We need a small pneumatic clamp with one fixed and one moving jaw, for the people who build special handling machines. They hang it on an axis and run it for years, so a worn unit has to swap out without setting up the machine again. Expect 300 a year. We're a small machine shop: no money for moulds or dies at that number, and one fitter does the assembly.

The workpiece, up to 2.5 kg, rests on the jaw tops, 22.5 mm above the machine's mounting plane, and is held from inside by lugs under it. There are two lugs at the moving end, 46.5 mm apart, and one at the fixed end, in line with the first. Inside distance is 66 to 72 mm, and contact is 14.5 mm above the plane. The machine has two M6 screws 22 mm apart and two 3 mm dowels 26 mm apart, 7 mm behind them. From the middle of the M6 pair, the in-line lugs run 34 mm to one side and the fixed lug's face is 16.7 mm ahead. One M4 support point sits 102.5 mm ahead and 10.5 mm to the lug side, not accurately placed.

Stroke is 10 mm, at up to 200 mm/s. At 6 bar I want 161 N of net push before friction and 85 N left at the lugs, anywhere in the stroke; it must survive 10 bar. There is one air line, M5, with clean dry air and no electrics. When the air goes off, the moving jaw must come home by itself with the workpiece still resting on it. Customers slide their own slot-type cylinder switches in to read the position. Keep it within 135 x 75 x 62 mm and 650 g.

## Design

**Where the force goes**

The lugs are well away from any place where a cylinder fits. Taking the mounting plane 27 mm above the bore's axis, the contacts lie 41.5 mm above the axis and 33.75 mm to the side, so the lever is √(41.5² + 33.75²) = 53.5 mm. The single fixed lug is in line with the near moving lug, so that pair carries the whole grip. The third contact only squares the workpiece. This lever decides more of the design than the force does.

Length comes first. With the cylinder behind both jaws, 48 mm of cylinder, 72 mm over the largest grip and 14 mm of jaw ahead of it take 134 of the 135 mm, before any plate or clearance, and the rod has to reach across the whole grip. So the cylinder lies below the grip, with the moving jaw on the rod at its front and the fixed jaw reaching forward from a plate on the rear cap. That gives 119.5 mm overall.

**Bore and return**

One air line, and a jaw that comes home without air, rule out a double-acting cylinder. A spring round the rod does the return. A 16 mm bore gives 0.6 × 201 = 121 N at 6 bar, too little even before the spring takes its share. A 20 mm bore gives 188 N. The spring is 1 mm wire, 13.2 mm outside, 5.7 active coils and 0.98 N/mm. It is compressed 17.9 mm at home and 27.9 mm at full stroke, for 17.6 and 27.5 N. That leaves 188.5 − 27.5 = 161 N. A 25 mm bore would ease this, but it needs a larger body and loads every guide more at 10 bar.

**Keeping the offset jaw from jamming**

If the 6 mm rod bush alone carried the tilt, friction at its two ends would leave about 157 / (1 + 0.2 × 53.5 / 6) = 56 N at the lugs. Two extra guide rods would cure that, but they need more bores held parallel to the rod, and the body's corners are already full of cap screws. Instead I put a 3 mm acetal guide ring on the piston, behind its seal and so as far from the bush as it will go. Bush and ring are then 23.9 mm apart at home and 13.9 mm at full stroke. With friction of 0.10 and 0.12 and 4 N of seal drag, the grip at full stroke is 157 / (1 + 0.22 × 53.5 / 13.9) = 85 N; at home it is 112 N.

The ring then carries 85 × 53.5 / 13.9 = 327 N, or 6.3 MPa on the 20 × 2.6 mm between its broken edges. For strength I take 300 N at the lugs, which is 10 bar with no friction to ease it. That puts 1,155 N and 22 MPa on the ring.

**Stopping rotation**

A round rod lets the jaw roll. A profiled rod would need a matching bush and wiper. The machine's M4 point needs something to reach forward to it anyway, so the front plate grows a tongue, 15 mm wide and 2.5 mm thick, that runs through a fork in the moving jaw. An acetal shoe in the fork slides on the tongue's milled edges with 0.08 mm a side, which lets the keys move sideways by about 0.13 mm each way. Grip force runs parallel to the rod and doesn't turn the jaw. The workpiece's weight does, with 24.5 N × 10.5 mm when it is centred between the two moving lugs, or 10 N at the tongue; if it all bears at the near lug, that rises to 32 N. The M4 floats in a 5.5 mm hole and is tightened last, so it can't pull the tongue out of line.

**Jaws and keys**

The moving jaw sits on the rod's last 6 mm. Flats key it there, and one M5 × 16 screw draws it on. At 300 N the tilt is 16 N·m. If the socket's walls took all of it, the peak pressure would be about 6 × 16,050 / (10 × 6²) = 270 MPa. That is about the yield of 6061 aluminium, so the moving jaw is C45 steel, and the socket's floor shares the load. The fixed jaw is of the same steel. Both are milled from block and nickel-finished, and by my estimate the unit still fits the mass limit.

The lugs touch separate keys of 42CrMo4, 3 × 7.9 mm in section, that stand out 5.5 mm from the moving jaw and 7.5 mm from the fixed one. A cross pin through each key's stud holds it, and the pin holes run right through for a punch, so a worn key is replaced without a new jaw. Over the gripping faces the keys measure 64 mm at home and 74 mm open, which clears the 66 to 72 mm workpieces at both ends.

**Cylinder body**

The barrel is sawn from stock profile tube that already has switch slots, then bored and tapped; it needs no die. The 6061 caps are milled, since a casting die makes no sense for 300. Four M8 screws hold each cap. Their heads carry M5 threads, so the plates bolt to the screws and need no threads of their own in the caps. The stainless 303 rod and aluminium piston halves are turned. A bought neodymium ring between the halves works the customer's switches.

Air enters the rear cap's M5 port and reaches the piston through a 2 mm drilling. At 200 mm/s the flow is 314 mm² × 200 = 63 cm³/s, about 20 m/s in that drilling. One U-cup faces the air; the spring chamber breathes through a filter in the front port. Nitrile rings, cut by water jet, cushion both ends.

The plates are laser-cut and bent S355, 2.5 mm in front and 3 mm at the rear. Locating holes are cut after bending, because a bend doesn't hold dowel tolerances. Seals, bush, magnet, filter, pins and standard screws are bought. I fit no cables; the air hose and the leads of any switches belong to the host.

Closed plates would leave the customer one switch, in the lower slot. So the rear plate has an opening of 7.3 × 5.8 mm in line with the top slot. It is cut after bending too, because it lies only 2.6 mm from the bend. At its lower edge, 12.6 mm above the axis, the opening and the screw holes leave 32 of the plate's 48 mm. At 300 N the plate bends there with 300 × (41.5 − 12.6) = 8,670 N·mm and twists with 300 × 33.75 = 10,125 N·mm. That is 181 and 105 MPa, or about 260 MPa together, against 355 MPa at yield. Over the opening's height the plate loses 7.3 / 48 = 15% of its stiffness, which lets the lugs give about 0.02 mm more.

**Assembly and exchange**

The piston is built on the rod and goes into the bore from the rear, seal heel first, so the lip can't fold. The rear cap follows. Then the spring goes in from the front, and the front cap is held down against it while its screws go in. Plates go on their pins, then the fixed jaw. The moving jaw slides over the tongue onto the rod last. The front plate's screws have 1.5 mm heads, which leaves 0.5 mm to the jaw at rest. To exchange a unit, the customer undoes two M6, one M4 and the hose, and moves any switches across; the two dowels put the new one in place. For the switches a depth gauge comes in the box, a 2 mm steel rod with a locking collar. It is pushed into the slot as far as the old switch and locked, and then puts that switch at the same depth in the new unit, one switch at a time.

**Check against the brief**

- Size: met, 119.5 × 67.5 × 55.5 mm over the keys.
- Mass: about 550 g estimated against 650 g; to be weighed.
- Stroke and lug range: met, 10 mm and 64 to 74 mm.
- Mounting, support and lug positions: the sizes agree. The buyer still has to confirm that the machine's support at the M4 is narrower than the 19 mm fork, whose prongs pass it at full stroke, and that its 26 mm dowel pitch suits two round holes with 0.03 mm of play.
- Push: 161 N calculated at full stroke, where the spring is strongest. Nothing is in hand for the spring's tolerance, so the spring has to be ordered with 27.5 N as its upper limit there, and the push is to be tested.
- Grip: 85 N calculated at full stroke, with nothing in hand. It rests on assumed friction, so it is to be tested. If it falls short, bush and ring have to stand further apart.
- 10 bar: to be tested. At 22 MPa the guide ring has hardly any margin on acetal's limit for lasting load, and where the rod leaves the jaw it sees 16,050 N·mm on about 85 mm³, or 190 MPa. Annealed 303 is guaranteed to no more, even without the jaw screw's pull, so the rod must be cold-drawn bar, worked out with both. If 10 bar can last, which the buyer has yet to say, the ring must be longer.
- Speed of 200 mm/s: to be tested, with the host's throttle.
- Return under 2.5 kg: to be tested. I estimate 23 N of drag against 27.5 N of spring at full stroke, and 14 N against 17.6 N at home. As 27.5 N is the spring's upper limit, its order also needs a lower limit that stays above the drag. Drag with most of the weight on the moving jaw has yet to be worked out.
- Payload: 2.5 kg holds only while the workpiece rests on the jaws. By friction alone, at 0.14 and a margin of two, it is 2 × 85 × 0.14 / (2 × 9.81) = 1.2 kg.
- One M5 air line, no electrics: met.
- Switches: two fit. One slides into the lower slot from the front, the other into the top slot through the rear plate's opening; the plates close the far slot at both ends. Switching beside the steel jaws is to be tested.
- Exchange without resetting: the unit is dowelled, and its repeatability is to be tested; switches have to be set again, by the depth gauge, which misses the brief until a trial exchange shows that they still work at the old depth.
- 300 a year without moulds or dies: met. Even a cheap strip-steel cutter for the rubber rings would be a die, so they are cut by water jet, at a higher price each.
- One fitter: met; the front cap is held down by hand against 17.6 N of spring.
- Years of running: not shown. The buyer has yet to name the strokes; spring and plate fatigue and the wear of seal, bush and ring have to be worked out for them.

Two risks stay open. The spring works up to 1.117 × 8 × 27.5 × 12.2 / (π × 1³) = about 950 MPa, close to the fatigue limit of unpeened wire, because the body has no room for a longer one; that it stays inside for the swing from 610 MPa isn't shown and must be worked out. And loss of air releases an inside grip. If the axis is moving, even a resting workpiece can then slide off; how the machine stops has to be asked of the buyer. A host that carries workpieces which don't rest on the jaws, or that can lose its air while the axis is moving, needs a pilot-operated check valve at the port.

All these open points hold up release, and so does the trial exchange with the depth gauge, which isn't in the model that follows.

design.py (build123d, millimetres) builds the pieces and their assembly, and ends with product, the parts list, where each made piece names the folder of its shop programs. Its other words: bodies: what moves as one, the first standing still; joins: how the copies of a body hold; joints: a tree, each at 0 in the pose drawn; stops: copies that meet at the end of a range; springs: their two ends; order: each copy with the way it comes from, and how far; show: about six seconds of the product at work; stands: false if it is held, hung or bolted down; mounted: what a wall, door or bench holds; part_of: the larger machine; yearly: how many are made in a year; spec: the ratings, loads, sizes and flows of such a product; drives: what moves each axis; tools: tool points with their payload. Part 1 of 2:

FILE: design.py
"""One-axis pneumatic clamp: a single-acting compact cylinder, 20 bore x 10 stroke, with a forked and a fixed jaw."""
import math

from build123d import *


# Cylinder body. The bore runs along x from the front face; jaw and plate heights count from the bore's axis.
BORE, STROKE = 20, 10
BODY_L, BODY_W, CAP_T = 48, 36, 12.5
BARREL_L = BODY_L - 2 * CAP_T
AXIS_Z = BODY_W / 2
BARREL_R, CAP_R = 6, 7  # corner radii
BAND_W, BAND_H, BAND_R = 11.2, 1.5, 0.4  # raised band that carries the ports
BAND_FOOT, BAND_FOOT_R = 12.2, 1.5  # a cutter's radius at its foot
PORT_FACE = BODY_W / 2 + BAND_H
SLOT_MOUTH = 5  # sensor slots for 8-series proximity switches
SLOT_W, SLOT_LIP, SLOT_DEPTH, SLOT_R = 6.5, 1.5, 5, 1.6  # their inside
SLOT_ANGLES = (0, 90, 180)
VOID_W, VOID_H, VOID_R, VOID_PITCH, VOID_AT = 3.6, 5, 1, 5.2, 15  # channels of the extrusion behind the band
BORE_LEAD, BORE_LEAD_ANGLE = 1.1, 20  # lead-in to ISO 3601-2, wider at its mouth than O-ring and piston seal
BORE_MOUTH = BORE + 2 * BORE_LEAD * math.tan(math.radians(BORE_LEAD_ANGLE))
SCREW_PITCH = 22  # mounting pattern, four M5 at each end
SCREW_SPOTS = [(a * SCREW_PITCH / 2, b * SCREW_PITCH / 2) for a, b in ((1, 1), (-1, 1), (-1, -1), (1, -1))]
EDGE, FINE_EDGE = 0.3, 0.2  # broken edges; the fine ones mark the seams between barrel and caps
DRILL_POINT = 118

# Dowels, ISO 8734 3 m6 x 8: pressed into caps and fixed jaw. A plate takes the first of two in a hole and the second in a slot.
DOWEL_D, DOWEL_L, DOWEL_IN, DOWEL_DRILL, DOWEL_DRILLED = 3, 8, 5.5, 2.8, 7
DOWEL_SEAT, DOWEL_SLIP, DOWEL_SLOT = DOWEL_D - 0.02, DOWEL_D + 0.03, 3.8  # reamed for a press fit and for a slip fit
DOWEL_AT = 10.2  # from the bore's axis
FRONT_DOWELS, REAR_DOWEL = [(0, DOWEL_AT), (DOWEL_AT, 0)], (DOWEL_AT, 0)  # (y, z)

# Caps
NOTCH_D, NOTCH_DEPTH, NOTCH_FROM = 13, 7, 8.5  # counterbores, open at the corners
CAP_HOLE = 8.4  # M8, ISO 273 fine
GROOVE_D, GROOVE_W = 18.5, 1.3  # squeezes an O-ring 18 x 1 by a quarter
GROOVE_AT, PILOT_L = 1, 0.9  # the ring seals behind the bore's lead-in, and the pilot goes in ahead of it
SPIGOT_D, SPIGOT_L = BORE - 0.05, GROOVE_AT + GROOVE_W + PILOT_L
CAP_L = CAP_T + SPIGOT_L
RECESS_D = 13.8  # spring seat in cap and piston, and room for the nut at the rear
CUSHION_D, CUSHION_T, CUSHION_PROUD, CUSHION_GAP = 16.8, 1.5, 0.3, 2  # end cushions; the gap lets air reach the whole piston
SEAT_Z, REAR_FLOOR_Z = 9.5, 6  # their floors, from the outer faces
PORT_AT, PORT_D, PORT_CSK = 8, 5, 5.3  # M5 air ports
PORT_THREAD, PORT_DRILLED, PASSAGE_D = 6, 8, 2
VENT_D, VENT_AT = 1.5, 7.4  # drilling from the spring chamber to the front port
REAR_PASSAGE_TO = 6  # the supply drilling ends inside the recess, this far from the axis
CENTRING_D, CENTRING_L, CENTRING_PIN_L = 6, 4, 6  # centring hole 6 H9, for the rear plate's pin
CENTRING_SEAT = CENTRING_D - 0.02  # the plate's hole, reamed for a press fit
BUSH_OD, BUSH_L, BUSH_JOINT = 12, 6, 0.2  # H7 seat for a wrapped bush, which is sold oversize
WIPER_OD, WIPER_L = 14, 2.7
WIPER_BEAD, WIPER_NECK = 14.8, WIPER_L - GROOVE_W  # the wiper's bead snaps into an undercut
ROD_CLEAR = 10.6

# Flange screws: M8 outside, M5 inside
HEAD_D, HEAD_L, HEAD_R = 12.5, NOTCH_DEPTH, 0.8
FLANGE_D, FLANGE_PITCH, FLANGE_THREAD, FLANGE_TIP = 8, 1.25, 10, 0.8
SOCKET_AF, SOCKET_PLAY, SOCKET_L, SOCKET_DRILLED = 6, 0.1, 3, 3.3
MOUNT_D, MOUNT_THREAD = 5, 11
WAIST_D, WAIST_L = 6.4, 2.5  # begins where the inner thread ends
WAIST_END = MOUNT_THREAD + WAIST_L
FLANGE_L = WAIST_END + FLANGE_THREAD
TAP_DRILL = {4: 3.3, 5: 4.2, 8: 6.8}
PITCH = {4: 0.7, 5: 0.8, 6: 1, 8: FLANGE_PITCH}

# Piston and rod, with the rod home
ROD_D, ROD_PLAY, ROD_OUT = 10, 0.03, 4.5
NOSE_L = 6  # the rod's end stands this deep in the moving jaw
ROD_AF, ROD_FLAT_L, ROD_LEAD = 9, NOSE_L + EDGE, 0.4  # the flats key it there
ROD_FLAT_W, ROD_BEVEL = 3, 13  # their bevelled edges clear the socket's corners
NOSE_D, NOSE_FREE, NOSE_THREAD, NOSE_DRILLED = 5, 4, 13.5, 16  # female M5, behind a plain length in which the screw stretches
NOSE_CLEAR = 5.2
STEM_D, STEM_PLAY, STEM_L = 6.5, 0.03, 5.4  # centres the piston halves
TAIL_D, TAIL_L, TAIL_TIP, RELIEF_D, RELIEF_L = 6, 11.2, 0.7, 4.6, 1.6  # M6 tail
PISTON_D, PISTON_RIM = BORE - 0.5, 0.7  # the rim backs the seal and stays clear of the bore
SEAL_ID, SEAL_L, SEAL_ROOM = 16, 2, 2.2  # U-cup 20 x 16 x 2 and its groove
LIP_OUT, LIP_IN = 0.1, 0.15  # bore and piston press its lips back by this much
RING_D, RING_L, RING_SLIT = BORE - 0.06, 3, 1  # the guide ring is all that bears on the bore; it lies behind the seal, far from the bush
RING_LIP_D, RING_LIP_L, RING_PLAY = 14, 1, 0.1  # its lip is caught between the halves
RING_AT = PISTON_RIM + SEAL_ROOM
RING_END = RING_AT + RING_L
MAGNET_OD, MAGNET_ID, MAGNET_T, MAGNET_PLAY = 14, 10, 2, 0.1
MAGNET_ROOM = MAGNET_T + 2 * MAGNET_PLAY  # the nut doesn't load the magnet
FRONT_HALF_L = RING_END + MAGNET_ROOM
REAR_HALF_D, REAR_HALF_FLOOR = 16.2, 1.5  # it enters the rear cap
REAR_HALF_L = REAR_HALF_FLOOR + MAGNET_ROOM - RING_PLAY
POCKET_L = 4.1  # spring groove round the rod
GLAND_D, GLAND_L = 8, 1.3  # squeezes an O-ring 6.5 x 1 by a quarter
WASHER_OD, WASHER_ID, WASHER_T, NUT_AF, NUT_T = 12, 6.4, 1.6, 10, 3
PISTON_X = CAP_L + CUSHION_PROUD + STROKE  # front face of the piston
PISTON_END = PISTON_X + FRONT_HALF_L + REAR_HALF_FLOOR
FRONT_CUSHION_Z, REAR_CUSHION_Z = CAP_L + CUSHION_PROUD - CUSHION_T, BODY_L - PISTON_END - CUSHION_T  # their seats, from the caps' outer faces
SHOULDER_X = PISTON_X + POCKET_L
ROD_L = NOSE_L + ROD_OUT + SHOULDER_X
SPRING_OD, SPRING_WIRE, SPRING_COILS, SPRING_FREE = 13.2, 1, 5.7, 38.5  # 17.6 N home, 27.5 N out
SPRING_L = SHOULDER_X - SEAT_Z

# Vent filter and label
FILTER_L, FILTER_SUNK, FILTER_SLOT, FILTER_HOLE, FILTER_PITCH = 4.5, 0.2, 0.9, 0.5, 0.9
LABEL_L, LABEL_W, LABEL_T, LABEL_R, LABEL_X = 20, 4.2, 0.1, 0.8, 24.8

# Both jaws. They stand off the bore's axis, toward the port side.
FOOT_Z, STEP_Z, TOP_Z = 27, 37.5, 49.5  # mounting plane of the plates, step, top
KEY_H, KEY_T, KEY_PROUD, KEY_PLAY = 8, 3, 0.3, 0.1
KEY_SLOT = KEY_T - KEY_PROUD
KEY_Z = STEP_Z + KEY_H / 2
STUD_D, STUD_PLAY, STUD_L, STUD_ROOT, STUD_DRILLED = 6, 0.2, 6, 0.5, 6.5  # a key's stud has room in a drilled hole, so that the slot alone locates the key
STUD_R = (STUD_D - STUD_PLAY) / 2
PIN_D, PIN_AT, PIN_CSK = 3, 5, 3.4  # spring pins through jaw and stud, flush with the top, this far from the keyed face
PIN_L, PIN_WALL, PIN_TAPER, PIN_SLOT = 16, 0.6, 0.6, 0.36  # ISO 8752
PIN_DRAW = 0.04  # the stud's hole lies off the jaw's, so that the pin draws the key into its slot
EYE_AT = KEY_PROUD + PIN_AT - PIN_DRAW

# Moving jaw
FORK_Y, FORK_W, FORK_GAP = -10.5, 41, 19
FORK_L, PRONG_L, LEG_T = 26.5, 17, 9
PRONG_W = (FORK_W - FORK_GAP) / 2
PRONG_YS = [FORK_Y + side * (FORK_W - PRONG_W) / 2 for side in (-1, 1)]
ARM_Z, TAPER_Z, TAPER = 19.5, 24, 30  # underside of the arms; start and angle of the leg's taper
LEG_Z, LEG_R = -6.5, 5
PRONG_KEY_OUT = 5.5
CLEAR_M5, CLEAR_M4 = 5.5, 4.5
NOSE_TIGHT, NOSE_FLAT_PLAY, NOSE_CORNER = 0.01, 0.06, 2.2  # the rod's socket: a drive fit on the round, play on the flats
JAW_SCREW_L, JAW_WASHER_T = 16, 1
GUIDE_PLAY, GUIDE_UNDER = 0.08, 1  # in the shoe, beside and under the tongue
SHOE_PLAY, PEG_D, PEG_TIGHT, PEG_L, PEG_DRILLED = 0.06, 5, 0.1, 4, 5  # the shoe sits in the fork on a peg

# Fixed jaw
FIXED_X, FIXED_Y, FIXED_L, FIXED_HEAD, FIXED_W = 29, -23.5, 45.5, 18, 13
PAD_W, PAD_H, PAD_T, PAD_Z = 10.5, 8, 0.7, 42  # raised pad on the inner face
FIXED_KEY_OUT = 7.5
FIXED_SCREW_XS = (60, 70)
FIXED_SCREW_L, FIXED_THREAD, FIXED_DRILLED = 8, 6.3, 8  # M4
FIXED_DOWELS = [(65, FIXED_Y - 3.5), (56, FIXED_Y + 3.5)]  # (x, y)

# Plates
FRONT_T, FRONT_BEND = 2.5, 3
FRONT_NEAR, FRONT_FAR, FRONT_LOW, FRONT_HIGH, FRONT_R, SHOULDER_R = -22, 17, 6, 18, 4, 2
TONGUE_W, TONGUE_L, TONGUE_HOLE_AT = 15, 45, 38.5
LOBE_NEAR, LOBE_LOW, LOBE_R = 6.5, -4, 2  # a lobe behind the rod takes the second dowel
GUIDE_W, GUIDE_Z = TONGUE_W + 2 * GUIDE_PLAY, FOOT_Z - FRONT_T - GUIDE_UNDER  # the tongue's channel in the shoe
REAR_T, REAR_BEND, REAR_R, FOOT_R, NECK_R = 3, 3, 7, 2, 1
REAR_NEAR = FIXED_Y - FIXED_W / 2
REAR_FAR = BODY_W / 2
FOOT_L = FIXED_X + FIXED_L - BODY_L
FOOT_HOLE, FOOT_HOLE_AT = 6.6, 16  # two M6 screws of the host machine
HOST_DOWEL_AT, HOST_DOWEL_PITCH = 23, 26  # two dowels of the host machine
SWITCH_PLAY = 0.4  # round the top sensor slot, in the opening that lets a switch in from the rear
PLATE_SCREW_L = 12

UP = (Align.CENTER, Align.CENTER, Align.MIN)
DOWN = (Align.CENTER, Align.CENTER, Align.MAX)


def outline(corners):
    """A sketch through corners (u, v) or (u, v, radius)."""
    with BuildSketch(mode=Mode.PRIVATE) as shape:
        with BuildLine():
            Polyline([c[:2] for c in corners], close=True)
        make_face()
        for u, v, radius in (c for c in corners if len(c) == 3):
            fillet(shape.vertices().sort_by_distance((u, v, 0))[0], radius)
    return shape.sketch


def turned(corners):
    """A body of revolution about z, through corners (r, z)."""
    with BuildPart(mode=Mode.PRIVATE) as body:
        revolve(Plane.XZ * outline(corners), Axis.Z)
    return body.part


def drilled(*steps, csk=0):
    """The room of a blind hole that goes down from z = 0: steps of (diameter, depth), the last ending in the drill's point."""
    corners, top = [(0, 0)], 0
    if csk:
        top = (csk - steps[0][0]) / 2
        corners.append((csk / 2, 0))
    for d, depth in steps:
        corners += [(d / 2, -top), (d / 2, -depth)]
        top = depth
    return turned(corners + [(0, -top - d / 2 / math.tan(math.radians(DRILL_POINT / 2)))])


def rim(part, d, z):
    """The circular edge of diameter d at height z."""
    return [e for e in part.edges().filter_by(GeomType.CIRCLE) if abs(e.radius - d / 2) < 1e-4 and abs(e.arc_center.Z - z) < 1e-4]


def dowel_hole():
    return drilled((DOWEL_SEAT, DOWEL_IN), (DOWEL_DRILL, DOWEL_DRILLED), csk=DOWEL_D + 2 * EDGE)


def dowel_slot(first, second):
    """A plate's slot for the second dowel, which points at the first."""
    with BuildSketch(mode=Mode.PRIVATE) as slot:
        with Locations(second):
            SlotOverall(DOWEL_SLOT, DOWEL_SLIP, rotation=math.degrees(math.atan2(first[1] - second[1], first[0] - second[0])))
    return slot.sketch


# Cylinder

def body_corners(radius):
    half, band, foot = BODY_W / 2, BAND_W / 2, BAND_FOOT / 2
    return [(half, -half, radius), (half, half, radius), (-half, half, radius), (-half, -half, radius),
            (-foot, -half, BAND_FOOT_R), (-band, -PORT_FACE, BAND_R), (band, -PORT_FACE, BAND_R), (foot, -half, BAND_FOOT_R)]


def sensor_slots():
    with BuildSketch(mode=Mode.PRIVATE) as slots:
        for angle in SLOT_ANGLES:
            with PolarLocations(BODY_W / 2 - (SLOT_LIP + SLOT_DEPTH) / 2, 1, angle):
                RectangleRounded(SLOT_DEPTH - SLOT_LIP, SLOT_W, SLOT_R)
            with PolarLocations(BODY_W / 2, 1, angle):
                Rectangle(SLOT_LIP + SLOT_DEPTH, SLOT_MOUTH)
    return slots.sketch


def barrel_section():
    with BuildSketch(mode=Mode.PRIVATE) as section:
        add(outline(body_corners(BARREL_R)))
        add(sensor_slots(), mode=Mode.SUBTRACT)
        with Locations((-VOID_PITCH / 2, -VOID_AT), (VOID_PITCH / 2, -VOID_AT)):
            RectangleRounded(VOID_W, VOID_H, VOID_R, mode=Mode.SUBTRACT)
    return section.sketch


def make_barrel():
    with BuildPart() as barrel:
        extrude(outline(body_corners(BARREL_R)), BARREL_L)
        chamfer(barrel.edges().filter_by(Axis.Z, reverse=True), FINE_EDGE)
        extrude(barrel_section(), BARREL_L, mode=Mode.INTERSECT)
        with Locations(*SCREW_SPOTS):
            Hole(FLANGE_D / 2)
        mouth = BORE_MOUTH / 2
        add(turned([(0, 0), (mouth, 0), (BORE / 2, BORE_LEAD), (BORE / 2, BARREL_L - BORE_LEAD), (mouth, BARREL_L), (0, BARREL_L)]), mode=Mode.SUBTRACT)
    return barrel.part


PORT_PLANE = Plane((0, -PORT_FACE, PORT_AT), x_dir=(1, 0, 0), z_dir=(0, -1, 0))


def cap_body(floor, cushion_z, passage_to, dowels):
    """What both caps share. The outer face lies on z = 0, and the spigot points up."""
    groove = CAP_T + GROOVE_AT
    with BuildPart(mode=Mode.PRIVATE) as cap:
        extrude(outline(body_corners(CAP_R)), CAP_T)
        chamfer(cap.faces().sort_by(Axis.Z)[0].edges(), EDGE)
        extrude(sensor_slots(), CAP_T, mode=Mode.SUBTRACT)
        with BuildSketch():
            with Locations(*SCREW_SPOTS):
                Circle(NOTCH_D / 2)
            with GridLocations(2 * NOTCH_FROM + NOTCH_D, 2 * NOTCH_FROM + NOTCH_D, 2, 2):
                Rectangle(NOTCH_D, NOTCH_D)
        extrude(amount=NOTCH_DEPTH, mode=Mode.SUBTRACT)
        with Locations(*SCREW_SPOTS):
            Hole(CAP_HOLE / 2)
        add(turned([(0, CAP_T), (SPIGOT_D / 2, CAP_T), (SPIGOT_D / 2, groove), (GROOVE_D / 2, groove), (GROOVE_D / 2, groove + GROOVE_W), (SPIGOT_D / 2, groove + GROOVE_W),
                    (SPIGOT_D / 2, CAP_L), (0, CAP_L)]))
        for d, z in ((RECESS_D, floor), (CUSHION_D, cushion_z)):
            with Locations((0, 0, z)):
                Cylinder(d / 2, CAP_L, align=UP, mode=Mode.SUBTRACT)
        chamfer(rim(cap, CAP_HOLE, NOTCH_DEPTH), EDGE)
        chamfer(rim(cap, SPIGOT_D, CAP_L) + rim(cap, CUSHION_D, CAP_L), FINE_EDGE)
        with Locations(*[Location((-z, y, 0), (180, 0, 0)) for y, z in dowels]):
            add(dowel_hole(), mode=Mode.SUBTRACT)
        with Locations(PORT_PLANE):
            add(drilled((PORT_D, PORT_THREAD), (TAP_DRILL[PORT_D], PORT_DRILLED), csk=PORT_CSK), mode=Mode.SUBTRACT)
            add(drilled((PASSAGE_D, PORT_FACE - passage_to)), mode=Mode.SUBTRACT)
    return cap.part


def make_front_cap():
    with BuildPart() as cap:
        add(cap_body(SEAT_Z, FRONT_CUSHION_Z, VENT_AT, FRONT_DOWELS))
        Hole(ROD_CLEAR / 2)
        Cylinder(WIPER_OD / 2, WIPER_L, align=UP, mode=Mode.SUBTRACT)
        with Locations((0, 0, WIPER_NECK)):
            Cylinder(WIPER_BEAD / 2, GROOVE_W, align=UP, mode=Mode.SUBTRACT)
        with Locations((0, 0, SEAT_Z)):
            Cylinder(BUSH_OD / 2, BUSH_L, align=DOWN, mode=Mode.SUBTRACT)
        chamfer(rim(cap, WIPER_OD, 0) + rim(cap, BUSH_OD, SEAT_Z), EDGE)
        with Locations((0, -VENT_AT, CAP_L)):
            add(drilled((VENT_D, CAP_L - PORT_AT)), mode=Mode.SUBTRACT)
    return cap.part


def make_rear_cap():
    with BuildPart() as cap:
        add(cap_body(REAR_FLOOR_Z, REAR_CUSHION_Z, REAR_PASSAGE_TO, [REAR_DOWEL]))
        Cylinder(CENTRING_D / 2, CENTRING_L, align=UP, mode=Mode.SUBTRACT)
        chamfer(rim(cap, CENTRING_D, 0), EDGE)
    return cap.part


def make_flange_screw():
    """The head's face lies on z = 0, and the thread points up."""
    with BuildPart() as screw:
        add(turned([(0, 0), (HEAD_D / 2, 0, HEAD_R), (HEAD_D / 2, HEAD_L), (FLANGE_D / 2, HEAD_L), (FLANGE_D / 2, MOUNT_THREAD), (WAIST_D / 2, MOUNT_THREAD),
                    (WAIST_D / 2, WAIST_END), (FLANGE_D / 2, WAIST_END), (FLANGE_D / 2, FLANGE_L), (0, FLANGE_L)]))
        chamfer(rim(screw, FLANGE_D, FLANGE_L), FLANGE_TIP)
        Hole(TAP_DRILL[MOUNT_D] / 2)
        Cylinder(MOUNT_D / 2, MOUNT_THREAD, align=UP, mode=Mode.SUBTRACT)
        Cylinder(SOCKET_AF / 2, SOCKET_DRILLED, align=UP, mode=Mode.SUBTRACT)  # chip room under the socket
        with BuildSketch():
            RegularPolygon((SOCKET_AF + SOCKET_PLAY) / 2, 6, major_radius=False)
        extrude(amount=SOCKET_L, mode=Mode.SUBTRACT)
    return screw.part


def flat_corners():
    """What the flats and their bevels leave of the rod's end."""
    flat, side, end = ROD_FLAT_W / 2, ROD_AF / 2, ROD_D / 2 + 1
    bevel = side - (end - flat) * math.tan(math.radians(ROD_BEVEL))
    half = [(end, bevel), (flat, side), (-flat, side), (-end, bevel)]
    return half + [(-x, -y) for x, y in half]


def make_rod():
    """The nose lies on z = 0, and the tail points up."""
    r, stem, relief = (ROD_D - ROD_PLAY) / 2, (STEM_D - STEM_PLAY) / 2, ROD_L + STEM_L
    with BuildPart() as rod:
        add(turned([(0, 0), (r, 0), (r, ROD_L), (stem, ROD_L), (stem, relief - 2 * EDGE), (TAIL_D / 2, relief), (RELIEF_D / 2, relief),
                    (RELIEF_D / 2, relief + RELIEF_L), (TAIL_D / 2, relief + RELIEF_L), (TAIL_D / 2, ROD_L + TAIL_L), (0, ROD_L + TAIL_L)]))
        chamfer(rim(rod, 2 * r, 0), ROD_LEAD)
        chamfer(rim(rod, TAIL_D, ROD_L + TAIL_L), TAIL_TIP)
        with BuildSketch():
            Circle(ROD_D)
            add(outline(flat_corners()), mode=Mode.SUBTRACT)
        extrude(amount=ROD_FLAT_L, mode=Mode.SUBTRACT)
        with Locations(Rot(180, 0, 0)):
            add(drilled((NOSE_D, NOSE_THREAD), (TAP_DRILL[NOSE_D], NOSE_DRILLED)), mode=Mode.SUBTRACT)
            add(drilled((NOSE_CLEAR, NOSE_FREE), csk=CLEAR_M5), mode=Mode.SUBTRACT)
    return rod.part


def make_front_half():
    """Holds the pressure and carries seal, guide ring and magnet; the spring lies in its pocket. The front face is on z = 0."""
    spigot, step = MAGNET_ID - MAGNET_PLAY, RING_END - RING_LIP_L
    with BuildPart() as half:
        add(turned([(0, 0), (PISTON_D / 2, 0), (PISTON_D / 2, PISTON_RIM), (SEAL_ID / 2, PISTON_RIM), (SEAL_ID / 2, step), (RING_LIP_D / 2, step), (RING_LIP_D / 2, RING_END),
                    (spigot / 2, RING_END), (spigot / 2, FRONT_HALF_L), (0, FRONT_HALF_L)]))
        Hole(STEM_D / 2)
        Cylinder(RECESS_D / 2, POCKET_L, align=UP, mode=Mode.SUBTRACT)
        with Locations((0, 0, FRONT_HALF_L)):
            Cylinder(GLAND_D / 2, GLAND_L, align=DOWN, mode=Mode.SUBTRACT)
        chamfer(rim(half, STEM_D, POCKET_L), EDGE)
        chamfer(rim(half, PISTON_D, 0) + rim(half, SEAL_ID, step) + rim(half, RING_LIP_D, RING_END) + rim(half, spigot, FRONT_HALF_L) + rim(half, GLAND_D, FRONT_HALF_L), FINE_EDGE)
    return half.part


def make_rear_half():
    """Shuts the magnet in, keeps the guide ring on and lands on the rear cushion. The rear face is on z = 0."""
    with BuildPart() as half:
        Cylinder(REAR_HALF_D / 2, REAR_HALF_L, align=UP)
        Hole(STEM_D / 2)
        with Locations((0, 0, REAR_HALF_FLOOR)):
            Cylinder(MAGNET_OD / 2 + MAGNET_PLAY, MAGNET_ROOM, align=UP, mode=Mode.SUBTRACT)
        chamfer(rim(half, REAR_HALF_D, 0) + rim(half, 2 * (MAGNET_OD / 2 + MAGNET_PLAY), REAR_HALF_L), FINE_EDGE)
    return half.part


def make_guide_ring():
    """The front face is on z = 0. The slit lets air through to the seal and gives the ring room to grow when warm."""
    with BuildPart() as guide:
        add(ring(RING_D, RING_LIP_D, RING_L))
        Cylinder(SEAL_ID / 2, RING_L - RING_LIP_L, align=UP, mode=Mode.SUBTRACT)
        chamfer(rim(guide, RING_D, 0) + rim(guide, RING_D, RING_L), FINE_EDGE)
        with Locations((0, -RING_D / 2)):
            Box(RING_SLIT, RING_D / 2, RING_L, align=UP, mode=Mode.SUBTRACT)
    return guide.part


def make_cushion():
    with BuildPart() as cushion:
        add(ring(CUSHION_D, RECESS_D, CUSHION_T))
        with Locations((0, -CUSHION_D / 2)):
            Box(CUSHION_GAP, CUSHION_D / 2, CUSHION_T, align=UP, mode=Mode.SUBTRACT)
    return cushion.part


def make_spring():
    with BuildPart() as spring:
        Cylinder(SPRING_OD / 2, SPRING_L, align=UP)
        Hole(SPRING_OD / 2 - SPRING_WIRE)
    return spring.part


def make_label():
    with BuildPart() as label:
        with BuildSketch():
            RectangleRounded(LABEL_L, LABEL_W, LABEL_R)
        extrude(amount=LABEL_T)
    return label.part


# Jaws and keys

def fork_corners():
    """The moving jaw seen along the rod: (y, z)."""
    near, far = FORK_Y - FORK_W / 2, FORK_Y + FORK_W / 2
    toe = near + (TAPER_Z - LEG_Z) * math.tan(math.radians(TAPER))
    return [(far, TOP_Z), (near, TOP_Z), (near, TAPER_Z), (toe, LEG_Z, LEG_R), (far, LEG_Z, LEG_R)]


def key_seat():
    """What a jaw loses for one key: the slot, the stud's hole, and the pin's, which goes right through for a punch. The origin is the middle of the slot's mouth, which faces +x."""
    with BuildPart(mode=Mode.PRIVATE) as seat:
        Box(KEY_SLOT, FIXED_W + 1, KEY_H, align=(Align.MAX, Align.CENTER, Align.CENTER))
        with Locations(Plane.YZ.offset(-KEY_SLOT)):
            add(drilled((STUD_D, STUD_DRILLED), csk=STUD_D + 2 * STUD_ROOT))
        with Locations((-PIN_AT, 0, TOP_Z - KEY_Z)):
            add(drilled((PIN_D, TOP_Z - ARM_Z + 1), csk=PIN_CSK))
    return seat.part


def socket_section():
    """The rod's socket in the moving jaw, (y, z): round above and below, where the tilting moment bears, and flat at the sides."""
    with BuildSketch(mode=Mode.PRIVATE) as socket:
        Circle((ROD_D - ROD_PLAY - NOSE_TIGHT) / 2)
        Rectangle(ROD_AF + NOSE_FLAT_PLAY, 2 * ROD_D, mode=Mode.INTERSECT)
        fillet(socket.edges().filter_by(GeomType.LINE).vertices(), NOSE_CORNER)
    return socket.sketch


def make_moving_jaw():
    """The origin is where the rod enters the rear face. The socket's walls and its floor share the grip's tilting moment."""
    keyed = PRONG_L - FORK_L
    with BuildPart() as jaw:
        extrude(Plane.YZ * outline(fork_corners()), FORK_L, dir=(-1, 0, 0))
        side = [(-FORK_L, TOP_Z), (-FORK_L, ARM_Z), (-LEG_T, ARM_Z), (-LEG_T, LEG_Z), (0, LEG_Z), (0, STEP_Z), (keyed, STEP_Z), (keyed, TOP_Z)]
        extrude(Plane.XZ * outline(side), FORK_W, both=True, mode=Mode.INTERSECT)
        with Locations((0, FORK_Y, FOOT_Z)):
            Box(2 * FORK_L, FORK_GAP, TOP_Z, align=UP, mode=Mode.SUBTRACT)
        front, *_, rear = jaw.edges().group_by(Axis.X)
        outer = [e for e in front + rear if abs(e.center().Y - FORK_Y) > FORK_GAP / 2 + EDGE or e.center().Z < TAPER_Z]
        chamfer([e for e in outer if e.center().Z < TOP_Z - EDGE] + jaw.edges().group_by(Axis.Z)[-1], EDGE)
        with Locations((0, FORK_Y, ARM_Z)):  # the fork goes on down, for the shoe and the head of the host's screw
            Box(2 * FORK_L, FORK_GAP, TOP_Z, align=UP, mode=Mode.SUBTRACT)
        with Locations((-LEG_T / 2, FORK_Y, ARM_Z)):
            add(drilled((PEG_D, PEG_DRILLED)), mode=Mode.SUBTRACT)
        extrude(Plane.YZ * socket_section(), -NOSE_L, mode=Mode.SUBTRACT)
        chamfer(jaw.faces().sort_by(Axis.X)[-1].inner_wires()[0].edges(), EDGE)
        with Locations(Plane.YZ):
            Hole(CLEAR_M5 / 2)
        with Locations(*[(keyed, y, KEY_Z) for y in PRONG_YS]):
            add(key_seat(), mode=Mode.SUBTRACT)
    return jaw.part


def make_shoe():
    """Slides on the tongue and keeps the moving jaw from turning; the tongue in turn keeps it on its peg. The underside lies on z = 0."""
    peg = PEG_D + PEG_TIGHT
    with BuildPart() as shoe:
        Box(LEG_T, FORK_GAP - SHOE_PLAY, FOOT_Z - ARM_Z, align=UP)
        with Locations((0, 0, GUIDE_Z - ARM_Z)):
            Box(LEG_T, GUIDE_W, FOOT_Z, align=UP, mode=Mode.SUBTRACT)
        Cylinder(peg / 2, PEG_L, align=DOWN)
        chamfer(rim(shoe, peg, -PEG_L), 2 * EDGE)
    return shoe.part


def fixed_corners():
    """The fixed jaw from the side: (x, z), from its inner face and the bore's axis."""
    return [(FIXED_HEAD, STEP_Z), (FIXED_HEAD, TOP_Z), (0, TOP_Z), (0, FOOT_Z), (FIXED_L, FOOT_Z), (FIXED_L, STEP_Z)]


def make_fixed_jaw():
    with BuildPart() as jaw:
        extrude(Plane.XZ * outline(fixed_corners()), FIXED_W / 2, both=True)
        keyed = jaw.edges().filter_by(lambda e: abs(e.center().X - FIXED_HEAD) < EDGE and e.center().Z < TOP_Z - EDGE)
        chamfer(jaw.edges() - keyed, EDGE)
        with Locations((0, 0, PAD_Z)):
            Box(2 * PAD_T, PAD_W, PAD_H)
        with Locations((FIXED_HEAD, 0, KEY_Z)):
            add(key_seat(), mode=Mode.SUBTRACT)
        with Locations(*[Location((x - FIXED_X, 0, FOOT_Z), (180, 0, 0)) for x in FIXED_SCREW_XS]):
            add(drilled((4, FIXED_THREAD), (TAP_DRILL[4], FIXED_DRILLED), csk=4 + EDGE), mode=Mode.SUBTRACT)
        with Locations(*[Location((x - FIXED_X, y - FIXED_Y, FOOT_Z), (180, 0, 0)) for x, y in FIXED_DOWELS]):
            add(dowel_hole(), mode=Mode.SUBTRACT)
    return jaw.part


def key_corners(jaw_w, out):
    """A key seen along its stud: flush with one side of its jaw, and standing out on the other."""
    half = (KEY_H - KEY_PLAY) / 2
    return [(half, -jaw_w / 2 - out, EDGE), (half, jaw_w / 2, EDGE), (-half, jaw_w / 2, EDGE), (-half, -jaw_w / 2 - out, EDGE)]


def key(jaw_w, out):
    """The outer face lies on z = 0, and the stud points up. Its hole goes right through, so a key fits left and right."""
    with BuildPart(mode=Mode.PRIVATE) as bar:
        extrude(outline(key_corners(jaw_w, out)), KEY_T)
        with Locations((0, 0, KEY_T)):
            Cylinder(STUD_R, STUD_L, align=UP)
        fillet(rim(bar, 2 * STUD_R, KEY_T), STUD_ROOT)
        chamfer(rim(bar, 2 * STUD_R, KEY_T + STUD_L), EDGE)
        with Locations(Plane((0, 0, EYE_AT), z_dir=(1, 0, 0))):
            Hole(PIN_D / 2)
    return bar.part


def make_prong_key():
    return key(PRONG_W, PRONG_KEY_OUT)


def make_fixed_key():
    return key(FIXED_W, FIXED_KEY_OUT)


# Plates: the origin of each is the middle of the cap's face that it lies on

def bent_strip(way, thickness, radius, low, length):
    """A plate's side view (x, z): up from low, then one bend toward way, with its top on the mounting plane."""
    return outline([(0, low), (way * thickness, low), (way * thickness, FOOT_Z - thickness, radius), (way * length, FOOT_Z - thickness),
                    (way * length, FOOT_Z), (0, FOOT_Z, radius + thickness)])


def front_plate_corners(top, tongue_w=TONGUE_W):
    """The front plate seen along the rod, (y, z), with its tongue straight up to top."""
    near, far = FORK_Y - tongue_w / 2, FORK_Y + tongue_w / 2
    return [(FRONT_NEAR, FRONT_LOW, FRONT_R), (LOBE_NEAR, FRONT_LOW, LOBE_R), (LOBE_NEAR, LOBE_LOW, LOBE_R), (FRONT_FAR, LOBE_LOW, FRONT_R), (FRONT_FAR, FRONT_HIGH, FRONT_R),
            (far, FRONT_HIGH, NECK_R), (far, top, FRONT_R), (near, top, FRONT_R), (near, FRONT_HIGH, NECK_R), (FRONT_NEAR, FRONT_HIGH, SHOULDER_R)]


def make_front_plate():
    with BuildPart() as plate:
        extrude(Plane.XZ * bent_strip(-1, FRONT_T, FRONT_BEND, LOBE_LOW, TONGUE_L), BODY_W, both=True)
        extrude(Plane.YZ * outline(front_plate_corners(TOP_Z)), TONGUE_L, both=True, mode=Mode.INTERSECT)
        fillet(plate.edges().filter_by(Axis.Z).group_by(Axis.X)[0], FRONT_R)
        with Locations(*[Plane((0, y, z), z_dir=(1, 0, 0)) for y, z in SCREW_SPOTS if z > 0]):
            Hole(CLEAR_M5 / 2)
        with Locations((-TONGUE_HOLE_AT, FORK_Y, FOOT_Z)):
            Hole(CLEAR_M5 / 2)
        with Locations(Plane((0, *FRONT_DOWELS[0]), z_dir=(1, 0, 0))):
            CounterSinkHole(DOWEL_SLIP / 2, DOWEL_SLIP / 2 + EDGE, FRONT_T, 90)
        extrude(Plane.YZ * dowel_slot(*FRONT_DOWELS), -FRONT_T, mode=Mode.SUBTRACT)
    return plate.part


FOOT_HOLES = [(x - BODY_L, FIXED_Y, CLEAR_M4) for x in FIXED_SCREW_XS] + [(FOOT_HOLE_AT, side * SCREW_PITCH / 2, FOOT_HOLE) for side in (-1, 1)]
FOOT_DOWELS = [(x - BODY_L, y) for x, y in FIXED_DOWELS]
HOST_DOWELS = [(HOST_DOWEL_AT, side * HOST_DOWEL_PITCH / 2) for side in (-1, 1)]


def make_rear_plate():
    with BuildPart() as plate:
        extrude(Plane.XZ.offset(-REAR_FAR) * bent_strip(1, REAR_T, REAR_BEND, -AXIS_Z, FOOT_L), REAR_FAR - REAR_NEAR, dir=(0, -1, 0))
        fillet(plate.edges().filter_by(Axis.X).group_by(Axis.Z)[0], REAR_R)
        fillet(plate.edges().filter_by(Axis.Z).group_by(Axis.X)[-1], FOOT_R)
        with Locations(*[Plane((0, y, z), z_dir=(1, 0, 0)) for y, z in SCREW_SPOTS]):
            Hole(CLEAR_M5 / 2)
        for x, y, d in FOOT_HOLES:
            with Locations((x, y, FOOT_Z)):
                Hole(d / 2)
        with Locations(*[(x, y, FOOT_Z) for x, y in (FOOT_DOWELS[0], *HOST_DOWELS)]):
            CounterSinkHole(DOWEL_SLIP / 2, DOWEL_SLIP / 2 + EDGE, REAR_T, 90)
        extrude(Plane.XY.offset(FOOT_Z) * dowel_slot(*FOOT_DOWELS), -REAR_T, mode=Mode.SUBTRACT)
        with Locations(Plane.ZY):  # for the centring pin
            CounterSinkHole(CENTRING_SEAT / 2, CENTRING_D / 2 + EDGE, REAR_T, 90)
        extrude(Plane.YZ * dowel_slot((0, 0), REAR_DOWEL), REAR_T, mode=Mode.SUBTRACT)
        with BuildSketch(Plane.YZ):  # for a switch in the top slot
            with Locations((0, (BODY_W - SLOT_DEPTH) / 2)):
                RectangleRounded(SLOT_W + 2 * SWITCH_PLAY, SLOT_DEPTH + 2 * SWITCH_PLAY, SLOT_R)
        extrude(amount=REAR_T, mode=Mode.SUBTRACT)
    return plate.part


# Bought parts

def socket_screw(d, length, head, key_af, socket):
    """head: its half section above the bearing face."""
    top, tip = head[-1][1], 0.12 * d
    with BuildPart(mode=Mode.PRIVATE) as screw:
        add(turned([(0, -length), (d / 2 - tip, -length), (d / 2, tip - length), (d / 2, 0), *head, (0, top)]))
        with BuildSketch(Plane.XY.offset(top)):
            RegularPolygon(key_af / 2, 6, major_radius=False)
        extrude(amount=-socket, mode=Mode.SUBTRACT)
    return screw.part


def make_jaw_screw():  # ISO 4762 M5
    return socket_screw(5, JAW_SCREW_L, [(4.25, 0), (4.25, 4.5), (3.85, 5)], 4, 2.75)


def make_fixed_jaw_screw():  # ISO 4762 M4
    return socket_screw(4, FIXED_SCREW_L, [(3.5, 0), (3.5, 3.6), (3.15, 4)], 3, 2.2)


def make_button_screw():  # ISO 7380 M5
    return socket_screw(5, PLATE_SCREW_L, [(4.75, 0), (4.75, 0.4), (3.8, 2, 4), (1.9, 2.75)], 3, 1.65)


def make_low_screw():  # M5 with a head 9 x 1.5, which clears the jaw's leg
    return socket_screw(5, PLATE_SCREW_L, [(4.5, 0), (4.5, 1.2), (4.2, 1.5)], 3, 2)


def make_nut():  # ISO 4035 M6
    with BuildPart() as nut:
        with BuildSketch():
            RegularPolygon(NUT_AF / 2, 6, major_radius=False)
        extrude(amount=NUT_T)
        add(turned([(TAIL_D / 2, 0), (NUT_AF / 2, 0), (NUT_AF / 2 + 1, 0.8), (NUT_AF / 2 + 1, NUT_T - 0.8), (NUT_AF / 2, NUT_T), (TAIL_D / 2, NUT_T)]), mode=Mode.INTERSECT)
    return nut.part


def ring(outer, inner, length):
    with BuildPart(mode=Mode.PRIVATE) as tube:
        Cylinder(outer / 2, length, align=UP)
        Hole(inner / 2)
    return tube.part


def make_washer():  # ISO 7089 M6
    return ring(WASHER_OD, WASHER_ID, WASHER_T)


def make_jaw_washer():  # ISO 7089 M5
    return ring(10, 5.3, JAW_WASHER_T)


def make_magnet():
    return ring(MAGNET_OD, MAGNET_ID, MAGNET_T)


def make_bush():
    """Drawn as pressed in. Its joint lies to the side, away from the jaw's tilting load."""
    with BuildPart() as bush:
        add(ring(BUSH_OD, ROD_D, BUSH_L))
        chamfer(bush.edges().filter_by(GeomType.CIRCLE), 0.2)
        with Locations((0, -BUSH_OD / 2)):
            Box(BUSH_JOINT, BUSH_OD, BUSH_L, align=UP, mode=Mode.SUBTRACT)
    return bush.part


def make_key_pin():  # ISO 8752; its top lies on z = 0, and its slot faces -x, in line with the load
    with BuildPart() as pin:
        Cylinder(PIN_D / 2, PIN_L, align=DOWN)
        chamfer(pin.edges().filter_by(GeomType.CIRCLE), PIN_TAPER, PIN_WALL / 2, reference=pin.faces().filter_by(GeomType.CYLINDER)[0])
        Hole(PIN_D / 2 - PIN_WALL)
        with Locations((-PIN_D / 2, 0)):
            Box(PIN_D, PIN_SLOT, PIN_L, align=DOWN, mode=Mode.SUBTRACT)
    return pin.part


def make_dowel():  # ISO 8734; the end that goes in first lies on z = 0
    r, lead = DOWEL_D / 2, 0.5
    return turned([(0, 0), (r - lead * math.tan(math.radians(15)), 0), (r, lead), (r, DOWEL_L, EDGE), (0, DOWEL_L)])


def make_centring_pin():  # ISO 2338
    with BuildPart() as pin:
        Cylinder(CENTRING_D / 2, CENTRING_PIN_L, align=UP)
        chamfer(pin.edges().filter_by(GeomType.CIRCLE), CENTRING_D / 10)
    return pin.part


def o_ring(bore, cord=1):
    with BuildPart(mode=Mode.PRIVATE) as torus:
        Torus((bore + cord) / 2, cord / 2)
    return torus.part


def make_cap_o_ring():
    return o_ring(BORE - 2)


def make_piston_o_ring():
    return o_ring(STEM_D)


def make_piston_seal():
    """Drawn as sold, with its lips spread. The heel lies on z = 0."""
    heel, seat, edge = PISTON_D / 2, SEAL_ID / 2, SEAL_L - 0.2
    out, inner = BORE / 2 + LIP_OUT, seat - LIP_IN
    return turned([(seat, 0), (heel, 0), (heel, 0.9), (out, edge), (out - 0.45, SEAL_L), (heel - 0.55, 0.9), (seat + 0.65, 0.9), (inner + 0.45, SEAL_L), (inner, edge), (seat, 0.9)])


def make_wiper():
    """Drawn as fitted, its lip lying on the rod. The lip lies at z = 0."""
    r, out = (ROD_D - ROD_PLAY) / 2, WIPER_OD / 2
    return turned([(r, 0.2), (r + 0.3, 0), (r + 0.9, 1.2), (r + 1.2, 0.3), (out, 0.3), (out, WIPER_NECK), (WIPER_BEAD / 2, WIPER_NECK),
                   (WIPER_BEAD / 2, WIPER_NECK + 0.4), (out - 0.1, WIPER_L), (r + 0.3, WIPER_L), (r + 0.3, 1.6)])


def make_vent_filter():
    """The slotted face lies on z = 0; the porous element in its hollow is left undrawn."""
    with BuildPart() as plug:
        Cylinder(PORT_D / 2, FILTER_L, align=DOWN)
        chamfer(plug.edges().filter_by(GeomType.CIRCLE), EDGE)
        Box(FILTER_SLOT, PORT_D, 2 * FILTER_SLOT, mode=Mode.SUBTRACT)
        with Locations((0, 0, -FILTER_L)):
            Cylinder(PORT_D / 2 - 0.8, FILTER_L - 1.5, align=UP, mode=Mode.SUBTRACT)
        with GridLocations(2 * FILTER_PITCH, FILTER_PITCH, 2, 3):
            Hole(FILTER_HOLE / 2)
    return plug.part


def rearward(x, y=0, z=0):
    """A place, counted from the bore's axis, with the piece's z toward the rear."""
    return Location((x, y, AXIS_Z + z), (0, 90, 0))


def forward(x, y=0, z=0):
    return Location((x, y, AXIS_Z + z), (0, -90, 0))


def upright(x, y=0, z=0):
    return Location((x, y, AXIS_Z + z))


def on_band(x, sunk=0):
    return Location((x, sunk - PORT_FACE, AXIS_Z), (90, 0, 0))

PRONG_FACE = PRONG_L - FORK_L - ROD_OUT
FIXED_FACE = FIXED_X + FIXED_HEAD
JAW_SCREW_X = -ROD_OUT - LEG_T

if __name__ == "__main__":
    flange_screw, cap_o_ring, cushion, prong_key, key_pin, dowel = make_flange_screw(), make_cap_o_ring(), make_cushion(), make_prong_key(), make_key_pin(), make_dowel()
    low_screw, button_screw, fixed_jaw_screw = make_low_screw(), make_button_screw(), make_fixed_jaw_screw()
    assembly = Compound(children=[
        rearward(CAP_T) * make_barrel(),  # Barrel-1
        rearward(0) * make_front_cap(),  # Front cap-1
        forward(BODY_L) * make_rear_cap(),  # Rear cap-1
        *[rearward(0, y, z) * flange_screw for y, z in SCREW_SPOTS],  # Flange screw
        *[forward(BODY_L, y, z) * flange_screw for y, z in SCREW_SPOTS],  # Flange screw
        rearward(CAP_T + GROOVE_AT + GROOVE_W / 2) * cap_o_ring,  # Cap O-ring-1
        forward(BODY_L - CAP_T - GROOVE_AT - GROOVE_W / 2) * cap_o_ring,  # Cap O-ring-2
        rearward(FRONT_CUSHION_Z) * cushion,  # Cushion-1
        forward(BODY_L - REAR_CUSHION_Z) * cushion,  # Cushion-2
        rearward(SEAT_Z - BUSH_L) * make_bush(),  # Rod bush-1
        rearward(0) * make_wiper(),  # Rod wiper-1
        on_band(PORT_AT, FILTER_SUNK) * make_vent_filter(),  # Vent filter-1
        on_band(LABEL_X) * make_label(),  # Label-1
        rearward(SEAT_Z) * make_spring(),  # Return spring-1
        rearward(-ROD_OUT - NOSE_L) * make_rod(),  # Piston rod-1
        rearward(PISTON_X) * make_front_half(),  # Piston front half-1
        forward(PISTON_END) * make_rear_half(),  # Piston rear half-1
        rearward(PISTON_X + PISTON_RIM) * make_piston_seal(),  # Piston seal-1
        rearward(PISTON_X + RING_AT) * make_guide_ring(),  # Guide ring-1
        rearward(PISTON_X + RING_END) * make_magnet(),  # Magnet ring-1
        rearward(PISTON_X + FRONT_HALF_L - GLAND_L / 2) * make_piston_o_ring(),  # Piston O-ring-1
        rearward(PISTON_END) * make_washer(),  # Piston washer-1
        rearward(PISTON_END + WASHER_T) * make_nut(),  # Piston nut-1
        *[forward(DOWEL_IN, y, z) * dowel for y, z in FRONT_DOWELS],  # Dowel
        rearward(BODY_L - DOWEL_IN, *REAR_DOWEL) * dowel,  # Dowel-3
        *[upright(x, y, FOOT_Z + DOWEL_IN) * Rot(180, 0, 0) * dowel for x, y in FIXED_DOWELS],  # Dowel
        forward(BODY_L + REAR_T) * make_centring_pin(),  # Centring pin-1
        upright(0) * make_front_plate(),  # Front plate-1
        *[forward(-FRONT_T, y, z) * low_screw for y, z in SCREW_SPOTS if z > 0],  # Front plate screw
        upright(BODY_L) * make_rear_plate(),  # Rear plate-1
        *[rearward(BODY_L + REAR_T, y, z) * button_screw for y, z in SCREW_SPOTS],  # Rear plate screw
        upright(FIXED_X, FIXED_Y) * make_fixed_jaw(),  # Fixed jaw-1
        *[upright(x, FIXED_Y, FOOT_Z - REAR_T) * Rot(180, 0, 0) * fixed_jaw_screw for x in FIXED_SCREW_XS],  # Fixed jaw screw
        forward(FIXED_FACE + KEY_PROUD, FIXED_Y, KEY_Z) * make_fixed_key(),  # Fixed key-1
        upright(-ROD_OUT) * make_moving_jaw(),  # Moving jaw-1
        upright(-ROD_OUT - LEG_T / 2, FORK_Y, ARM_Z) * make_shoe(),  # Guide shoe-1
        forward(JAW_SCREW_X) * make_jaw_washer(),  # Jaw washer-1
        forward(JAW_SCREW_X - JAW_WASHER_T) * make_jaw_screw(),  # Jaw screw-1
        *[forward(PRONG_FACE + KEY_PROUD, y, KEY_Z) * Rot(0, 0, turn) * prong_key for y, turn in zip(PRONG_YS, (0, 180))],  # Prong key
        *[upright(PRONG_FACE - PIN_AT, y, TOP_Z) * key_pin for y in PRONG_YS],  # Key pin
        upright(FIXED_FACE - PIN_AT, FIXED_Y, TOP_Z) * key_pin,  # Key pin-3
    ])


def thread(male, d, start, end):
    return {"male": male, "d": d, "pitch": PITCH[d], "from": list(start), "to": list(end)}


def copies(name, *numbers):
    return [f"{name}-{n}" for n in numbers]


def put(names, way, travel):
    return {"put": names if isinstance(names, list) else [names], "from": way, "travel": travel}


FRONT, REAR, NEAR, ABOVE, BELOW = [-1, 0, 0], [1, 0, 0], [0, -1, 0], [0, 0, 1], [0, 0, -1]
PORT = thread(False, PORT_D, (0, -PORT_FACE, PORT_AT), (0, PORT_THREAD - PORT_FACE, PORT_AT))
GRIP = [PRONG_FACE - KEY_SLOT, FORK_Y, AXIS_Z + KEY_Z]  # midway between the ears of the prong keys, on the faces that the air presses into the work
EAR_Y = PRONG_YS[0] - (PRONG_W + PRONG_KEY_OUT) / 2  # the near ear, which grips in line with the fixed key's

# Forces, in N. The grip tilts the rod, and bush and guide ring carry that as a couple, at its worst with the rod out.
WORKING_BAR, HIGHEST_BAR = 6, 10
WIRE_G, SEAL_DRAG, BUSH_FRICTION, RING_FRICTION = 81500, 4, 0.1, 0.12
SPRING_RATE = WIRE_G * SPRING_WIRE ** 4 / (8 * (SPRING_OD - SPRING_WIRE) ** 3 * SPRING_COILS)
SPRING_HOME, SPRING_OUT = (SPRING_RATE * (SPRING_FREE - SPRING_L + out) for out in (0, STROKE))
AIR, HIGHEST_AIR = (bar / 10 * math.pi * BORE ** 2 / 4 for bar in (WORKING_BAR, HIGHEST_BAR))
PUSH, PEAK = math.floor(AIR - SPRING_OUT), round(HIGHEST_AIR - SPRING_HOME)  # at the rod: 161 and 297
SPAN = PISTON_X + RING_AT + RING_L / 2 - STROKE - (SEAT_Z - BUSH_L / 2)
GRIP_FORCE = math.floor((PUSH - SEAL_DRAG) / (1 + (BUSH_FRICTION + RING_FRICTION) * math.hypot(EAR_Y, KEY_Z) / SPAN))  # at the near ear: 85
KEY_LOAD = 300  # the highest pressure, with no friction to ease it

# Supply: air at 1.2 to 10 bar from the host's 3/2 valve, through the M5 port of the rear cap. There is no electric part and no cable.
# Air opens the jaws and grips the work from inside, on the keys' ears: at 6 bar with 85 N (rod out) to 112 N (rod home), which puts 330 N at most on the guide ring.
# The spring brings the jaw home with the payload on it: 27.5 N against 23 N of drag when out, 17.6 N against 14 N at home.
# A stop vents the line and lets an inside grip go. A host that carries work which doesn't rest on the jaws has a pilot-operated check valve at the port.
# Every metal thread but the supply port's takes locking compound. Flange screws 4.5 N m, with caps and barrel laid flush in a vee; plate screws 3; piston nut 2.7;
# fixed jaw screws, class 10.9, 4 N m; jaw screw, class 10.9, 8 N m, with the jaw held: it draws the jaw onto the rod, which the flats keep from turning. Bore and seals are greased.
product = {
    "name": "One-axis pneumatic clamp on a single-acting compact cylinder, 20 x 10",
    "yearly": 300,
    "part_of": "handling machine",
    "stands": False,
    "mounted": ["Rear plate-1", "Front plate-1"],  # the host dowels the rear foot and holds it by two M6; an M4, tightened last, floats in the tongue's hole and steadies its tip
    "pieces": {
        # The barrel is a length of the profile tube that extruders stock for this series of cylinders and sell by the metre
        "Barrel": {"folder": "barrel", "material": "aluminium 6063-T6", "finish": "aluminium",
                   "threads": [thread(False, FLANGE_D, (x, y, 0), (x, y, BARREL_L)) for x, y in SCREW_SPOTS]},
        "Front cap": {"folder": "front_cap", "material": "aluminium 6061-T6", "finish": "aluminium", "threads": [PORT]},
        "Rear cap": {"folder": "rear_cap", "material": "aluminium 6061-T6", "finish": "aluminium", "threads": [PORT]},
        "Flange screw": {"folder": "flange_screw", "material": "free-cutting steel 11SMnPb30", "finish": "zinc steel",
                         "threads": [thread(True, FLANGE_D, (0, 0, FLANGE_L), (0, 0, WAIST_END)), thread(False, MOUNT_D, (0, 0, SOCKET_DRILLED), (0, 0, MOUNT_THREAD))]},
        "Piston rod": {"folder": "piston_rod", "material": "stainless steel 303", "finish": "stainless steel",
                       "threads": [thread(True, TAIL_D, (0, 0, ROD_L + TAIL_L), (0, 0, ROD_L + STEM_L + RELIEF_L)), thread(False, NOSE_D, (0, 0, NOSE_FREE), (0, 0, NOSE_THREAD))]},
        "Piston front half": {"folder": "piston_front_half", "material": "aluminium 6061-T6", "finish": "aluminium"},
        "Piston rear half": {"folder": "piston_rear_half", "material": "aluminium 6061-T6", "finish": "aluminium"},
        "Guide ring": {"folder": "guide_ring", "material": "acetal (POM)", "finish": "white plastic"},
        "Cushion": {"folder": "cushion", "material": "rubber NBR", "finish": "black rubber"},  # 90 Shore A, cut by water jet
        "Return spring": {"folder": "return_spring", "material": "spring steel", "finish": "blackened steel"},  # patented wire, EN 10270-1 DH
        "Label": {"folder": "label", "material": "PET", "finish": "#d8d9cf plastic"},
        # Both plates are of S355MC, the grade for cold bending
        "Front plate": {"folder": "front_plate", "material": "structural steel S355", "finish": "nickel"},
        "Rear plate": {"folder": "rear_plate", "material": "structural steel S355", "finish": "nickel"},
        "Moving jaw": {"folder": "moving_jaw", "material": "steel C45", "finish": "nickel"},
        "Fixed jaw": {"folder": "fixed_jaw", "material": "steel C45", "finish": "nickel"},
        "Guide shoe": {"folder": "guide_shoe", "material": "acetal (POM)", "finish": "black plastic"},
        "Prong key": {"folder": "prong_key", "material": "alloy steel 42CrMo4", "finish": "nickel"},  # as sold, about 30 HRC
        "Fixed key": {"folder": "fixed_key", "material": "alloy steel 42CrMo4", "finish": "nickel"},
        "Cap O-ring": {"bought": f"ORING {BORE - 2}x1", "material": "rubber NBR"},
        "Piston O-ring": {"bought": f"ORING {STEM_D}x1", "material": "rubber NBR"},
        # Piston seal and wiper are bought by the sizes of their grooves
        "Piston seal": {"bought": f"pneumatic piston U-cup {BORE} x {SEAL_ID} x {SEAL_L}, polyurethane", "material": "TPU", "finish": "#e8e4d4 plastic", "grams": 0.2},
        "Rod wiper": {"bought": "snap-in rod wiper 10 x 14 x 2.7, polyurethane", "material": "TPU", "finish": "black rubber", "grams": 0.2},
        "Rod bush": {"bought": "wrapped composite bush 10 x 12 x 6", "material": "mild steel strip with sintered bronze and PTFE lining", "finish": "tin-plated steel", "grams": 1.6},
        "Magnet ring": {"bought": f"ring magnet {MAGNET_OD} x {MAGNET_ID} x {MAGNET_T}, magnetised along, neodymium", "material": "neodymium magnet", "finish": "nickel", "grams": 1.1},
        "Vent filter": {"bought": "vent filter M5, slotted, with porous element", "material": "acetal (POM)", "finish": "#0b5c94 plastic", "grams": 0.1,
                        "threads": [thread(True, PORT_D, (0, 0, 0), (0, 0, -FILTER_L))]},
        "Piston washer": {"bought": "ISO7089 M6"},
        "Piston nut": {"bought": "ISO4035 M6"},
        "Jaw screw": {"bought": f"ISO4762 M5x{JAW_SCREW_L}", "finish": "nickel"},
        "Jaw washer": {"bought": "ISO7089 M5"},
        "Fixed jaw screw": {"bought": f"ISO4762 M4x{FIXED_SCREW_L}", "finish": "nickel"},
        "Rear plate screw": {"bought": f"ISO7380 M5x{PLATE_SCREW_L}", "finish": "zinc steel"},
        "Front plate screw": {"bought": f"low head socket screw M5x{PLATE_SCREW_L}, head 9 x 1.5", "material": "steel", "finish": "zinc steel", "grams": 2.4,
                              "threads": [thread(True, MOUNT_D, (0, 0, 0), (0, 0, -PLATE_SCREW_L))]},
        "Key pin": {"bought": f"slotted spring pin ISO 8752 {PIN_D} x {PIN_L}, heavy duty, 6.32 kN", "material": "spring steel", "finish": "zinc steel", "grams": 0.53},
        "Dowel": {"bought": f"hardened dowel pin {DOWEL_D} m6 x {DOWEL_L}, steel, ISO 8734", "material": "hardened steel, 60 HRC", "finish": "ground steel", "grams": 0.44},
        "Centring pin": {"bought": f"ISO2338 {CENTRING_D}x{CENTRING_PIN_L}"},
    },
    "bodies": {
        "frame": ["Barrel-1"],
        "jaw": ["Piston rod-1", "Piston front half-1", "Piston rear half-1", "Piston seal-1", "Guide ring-1", "Magnet ring-1", "Piston O-ring-1", "Piston washer-1",
                "Piston nut-1", "Moving jaw-1", "Guide shoe-1", "Jaw washer-1", "Jaw screw-1", *copies("Prong key", 1, 2), *copies("Key pin", 1, 2)],
    },
    "joins": [["Rod bush-1", "Front cap-1", "press"], ["Rod wiper-1", "Front cap-1", "snap"], ["Label-1", "Barrel-1", "glue"],
              ["Cushion-1", "Front cap-1", "glue"], ["Cushion-2", "Rear cap-1", "glue"],
              ["Dowel-1", "Front cap-1", "press"], ["Dowel-2", "Front cap-1", "press"], ["Dowel-3", "Rear cap-1", "press"],
              ["Dowel-4", "Fixed jaw-1", "press"], ["Dowel-5", "Fixed jaw-1", "press"], ["Centring pin-1", "Rear plate-1", "press"],
              ["Key pin-1", "Moving jaw-1", "press"], ["Key pin-2", "Moving jaw-1", "press"], ["Key pin-3", "Fixed jaw-1", "press"],
              ["Guide shoe-1", "Moving jaw-1", "press"], ["Piston rod-1", "Moving jaw-1", "press"]],
    "joints": [{"name": "stroke", "type": "slide", "on": "frame", "moves": "jaw", "at": [0, 0, AXIS_Z], "axis": FRONT, "range": [0, STROKE]}],
    "stops": [{"joint": "stroke", "at": 0, "between": ["Piston rear half-1", "Cushion-2"]}, {"joint": "stroke", "at": STROKE, "between": ["Piston front half-1", "Cushion-1"]}],
    "springs": [{"copy": "Return spring-1", "from": ["frame", [SEAT_Z, 0, AXIS_Z]], "to": ["jaw", [SHOULDER_X, 0, AXIS_Z]]}],
    "drives": [{"joint": "stroke", "by": ["Barrel-1", "Piston front half-1"], "rated": PUSH, "peak": PEAK, "speed": 200, "brake": False}],
    "tools": [{"on": "Moving jaw-1", "at": GRIP, "payload_kg": 2.5}],  # an estimate, for work that rests on the jaws and is clamped there; friction alone holds 1.2 kg twice over
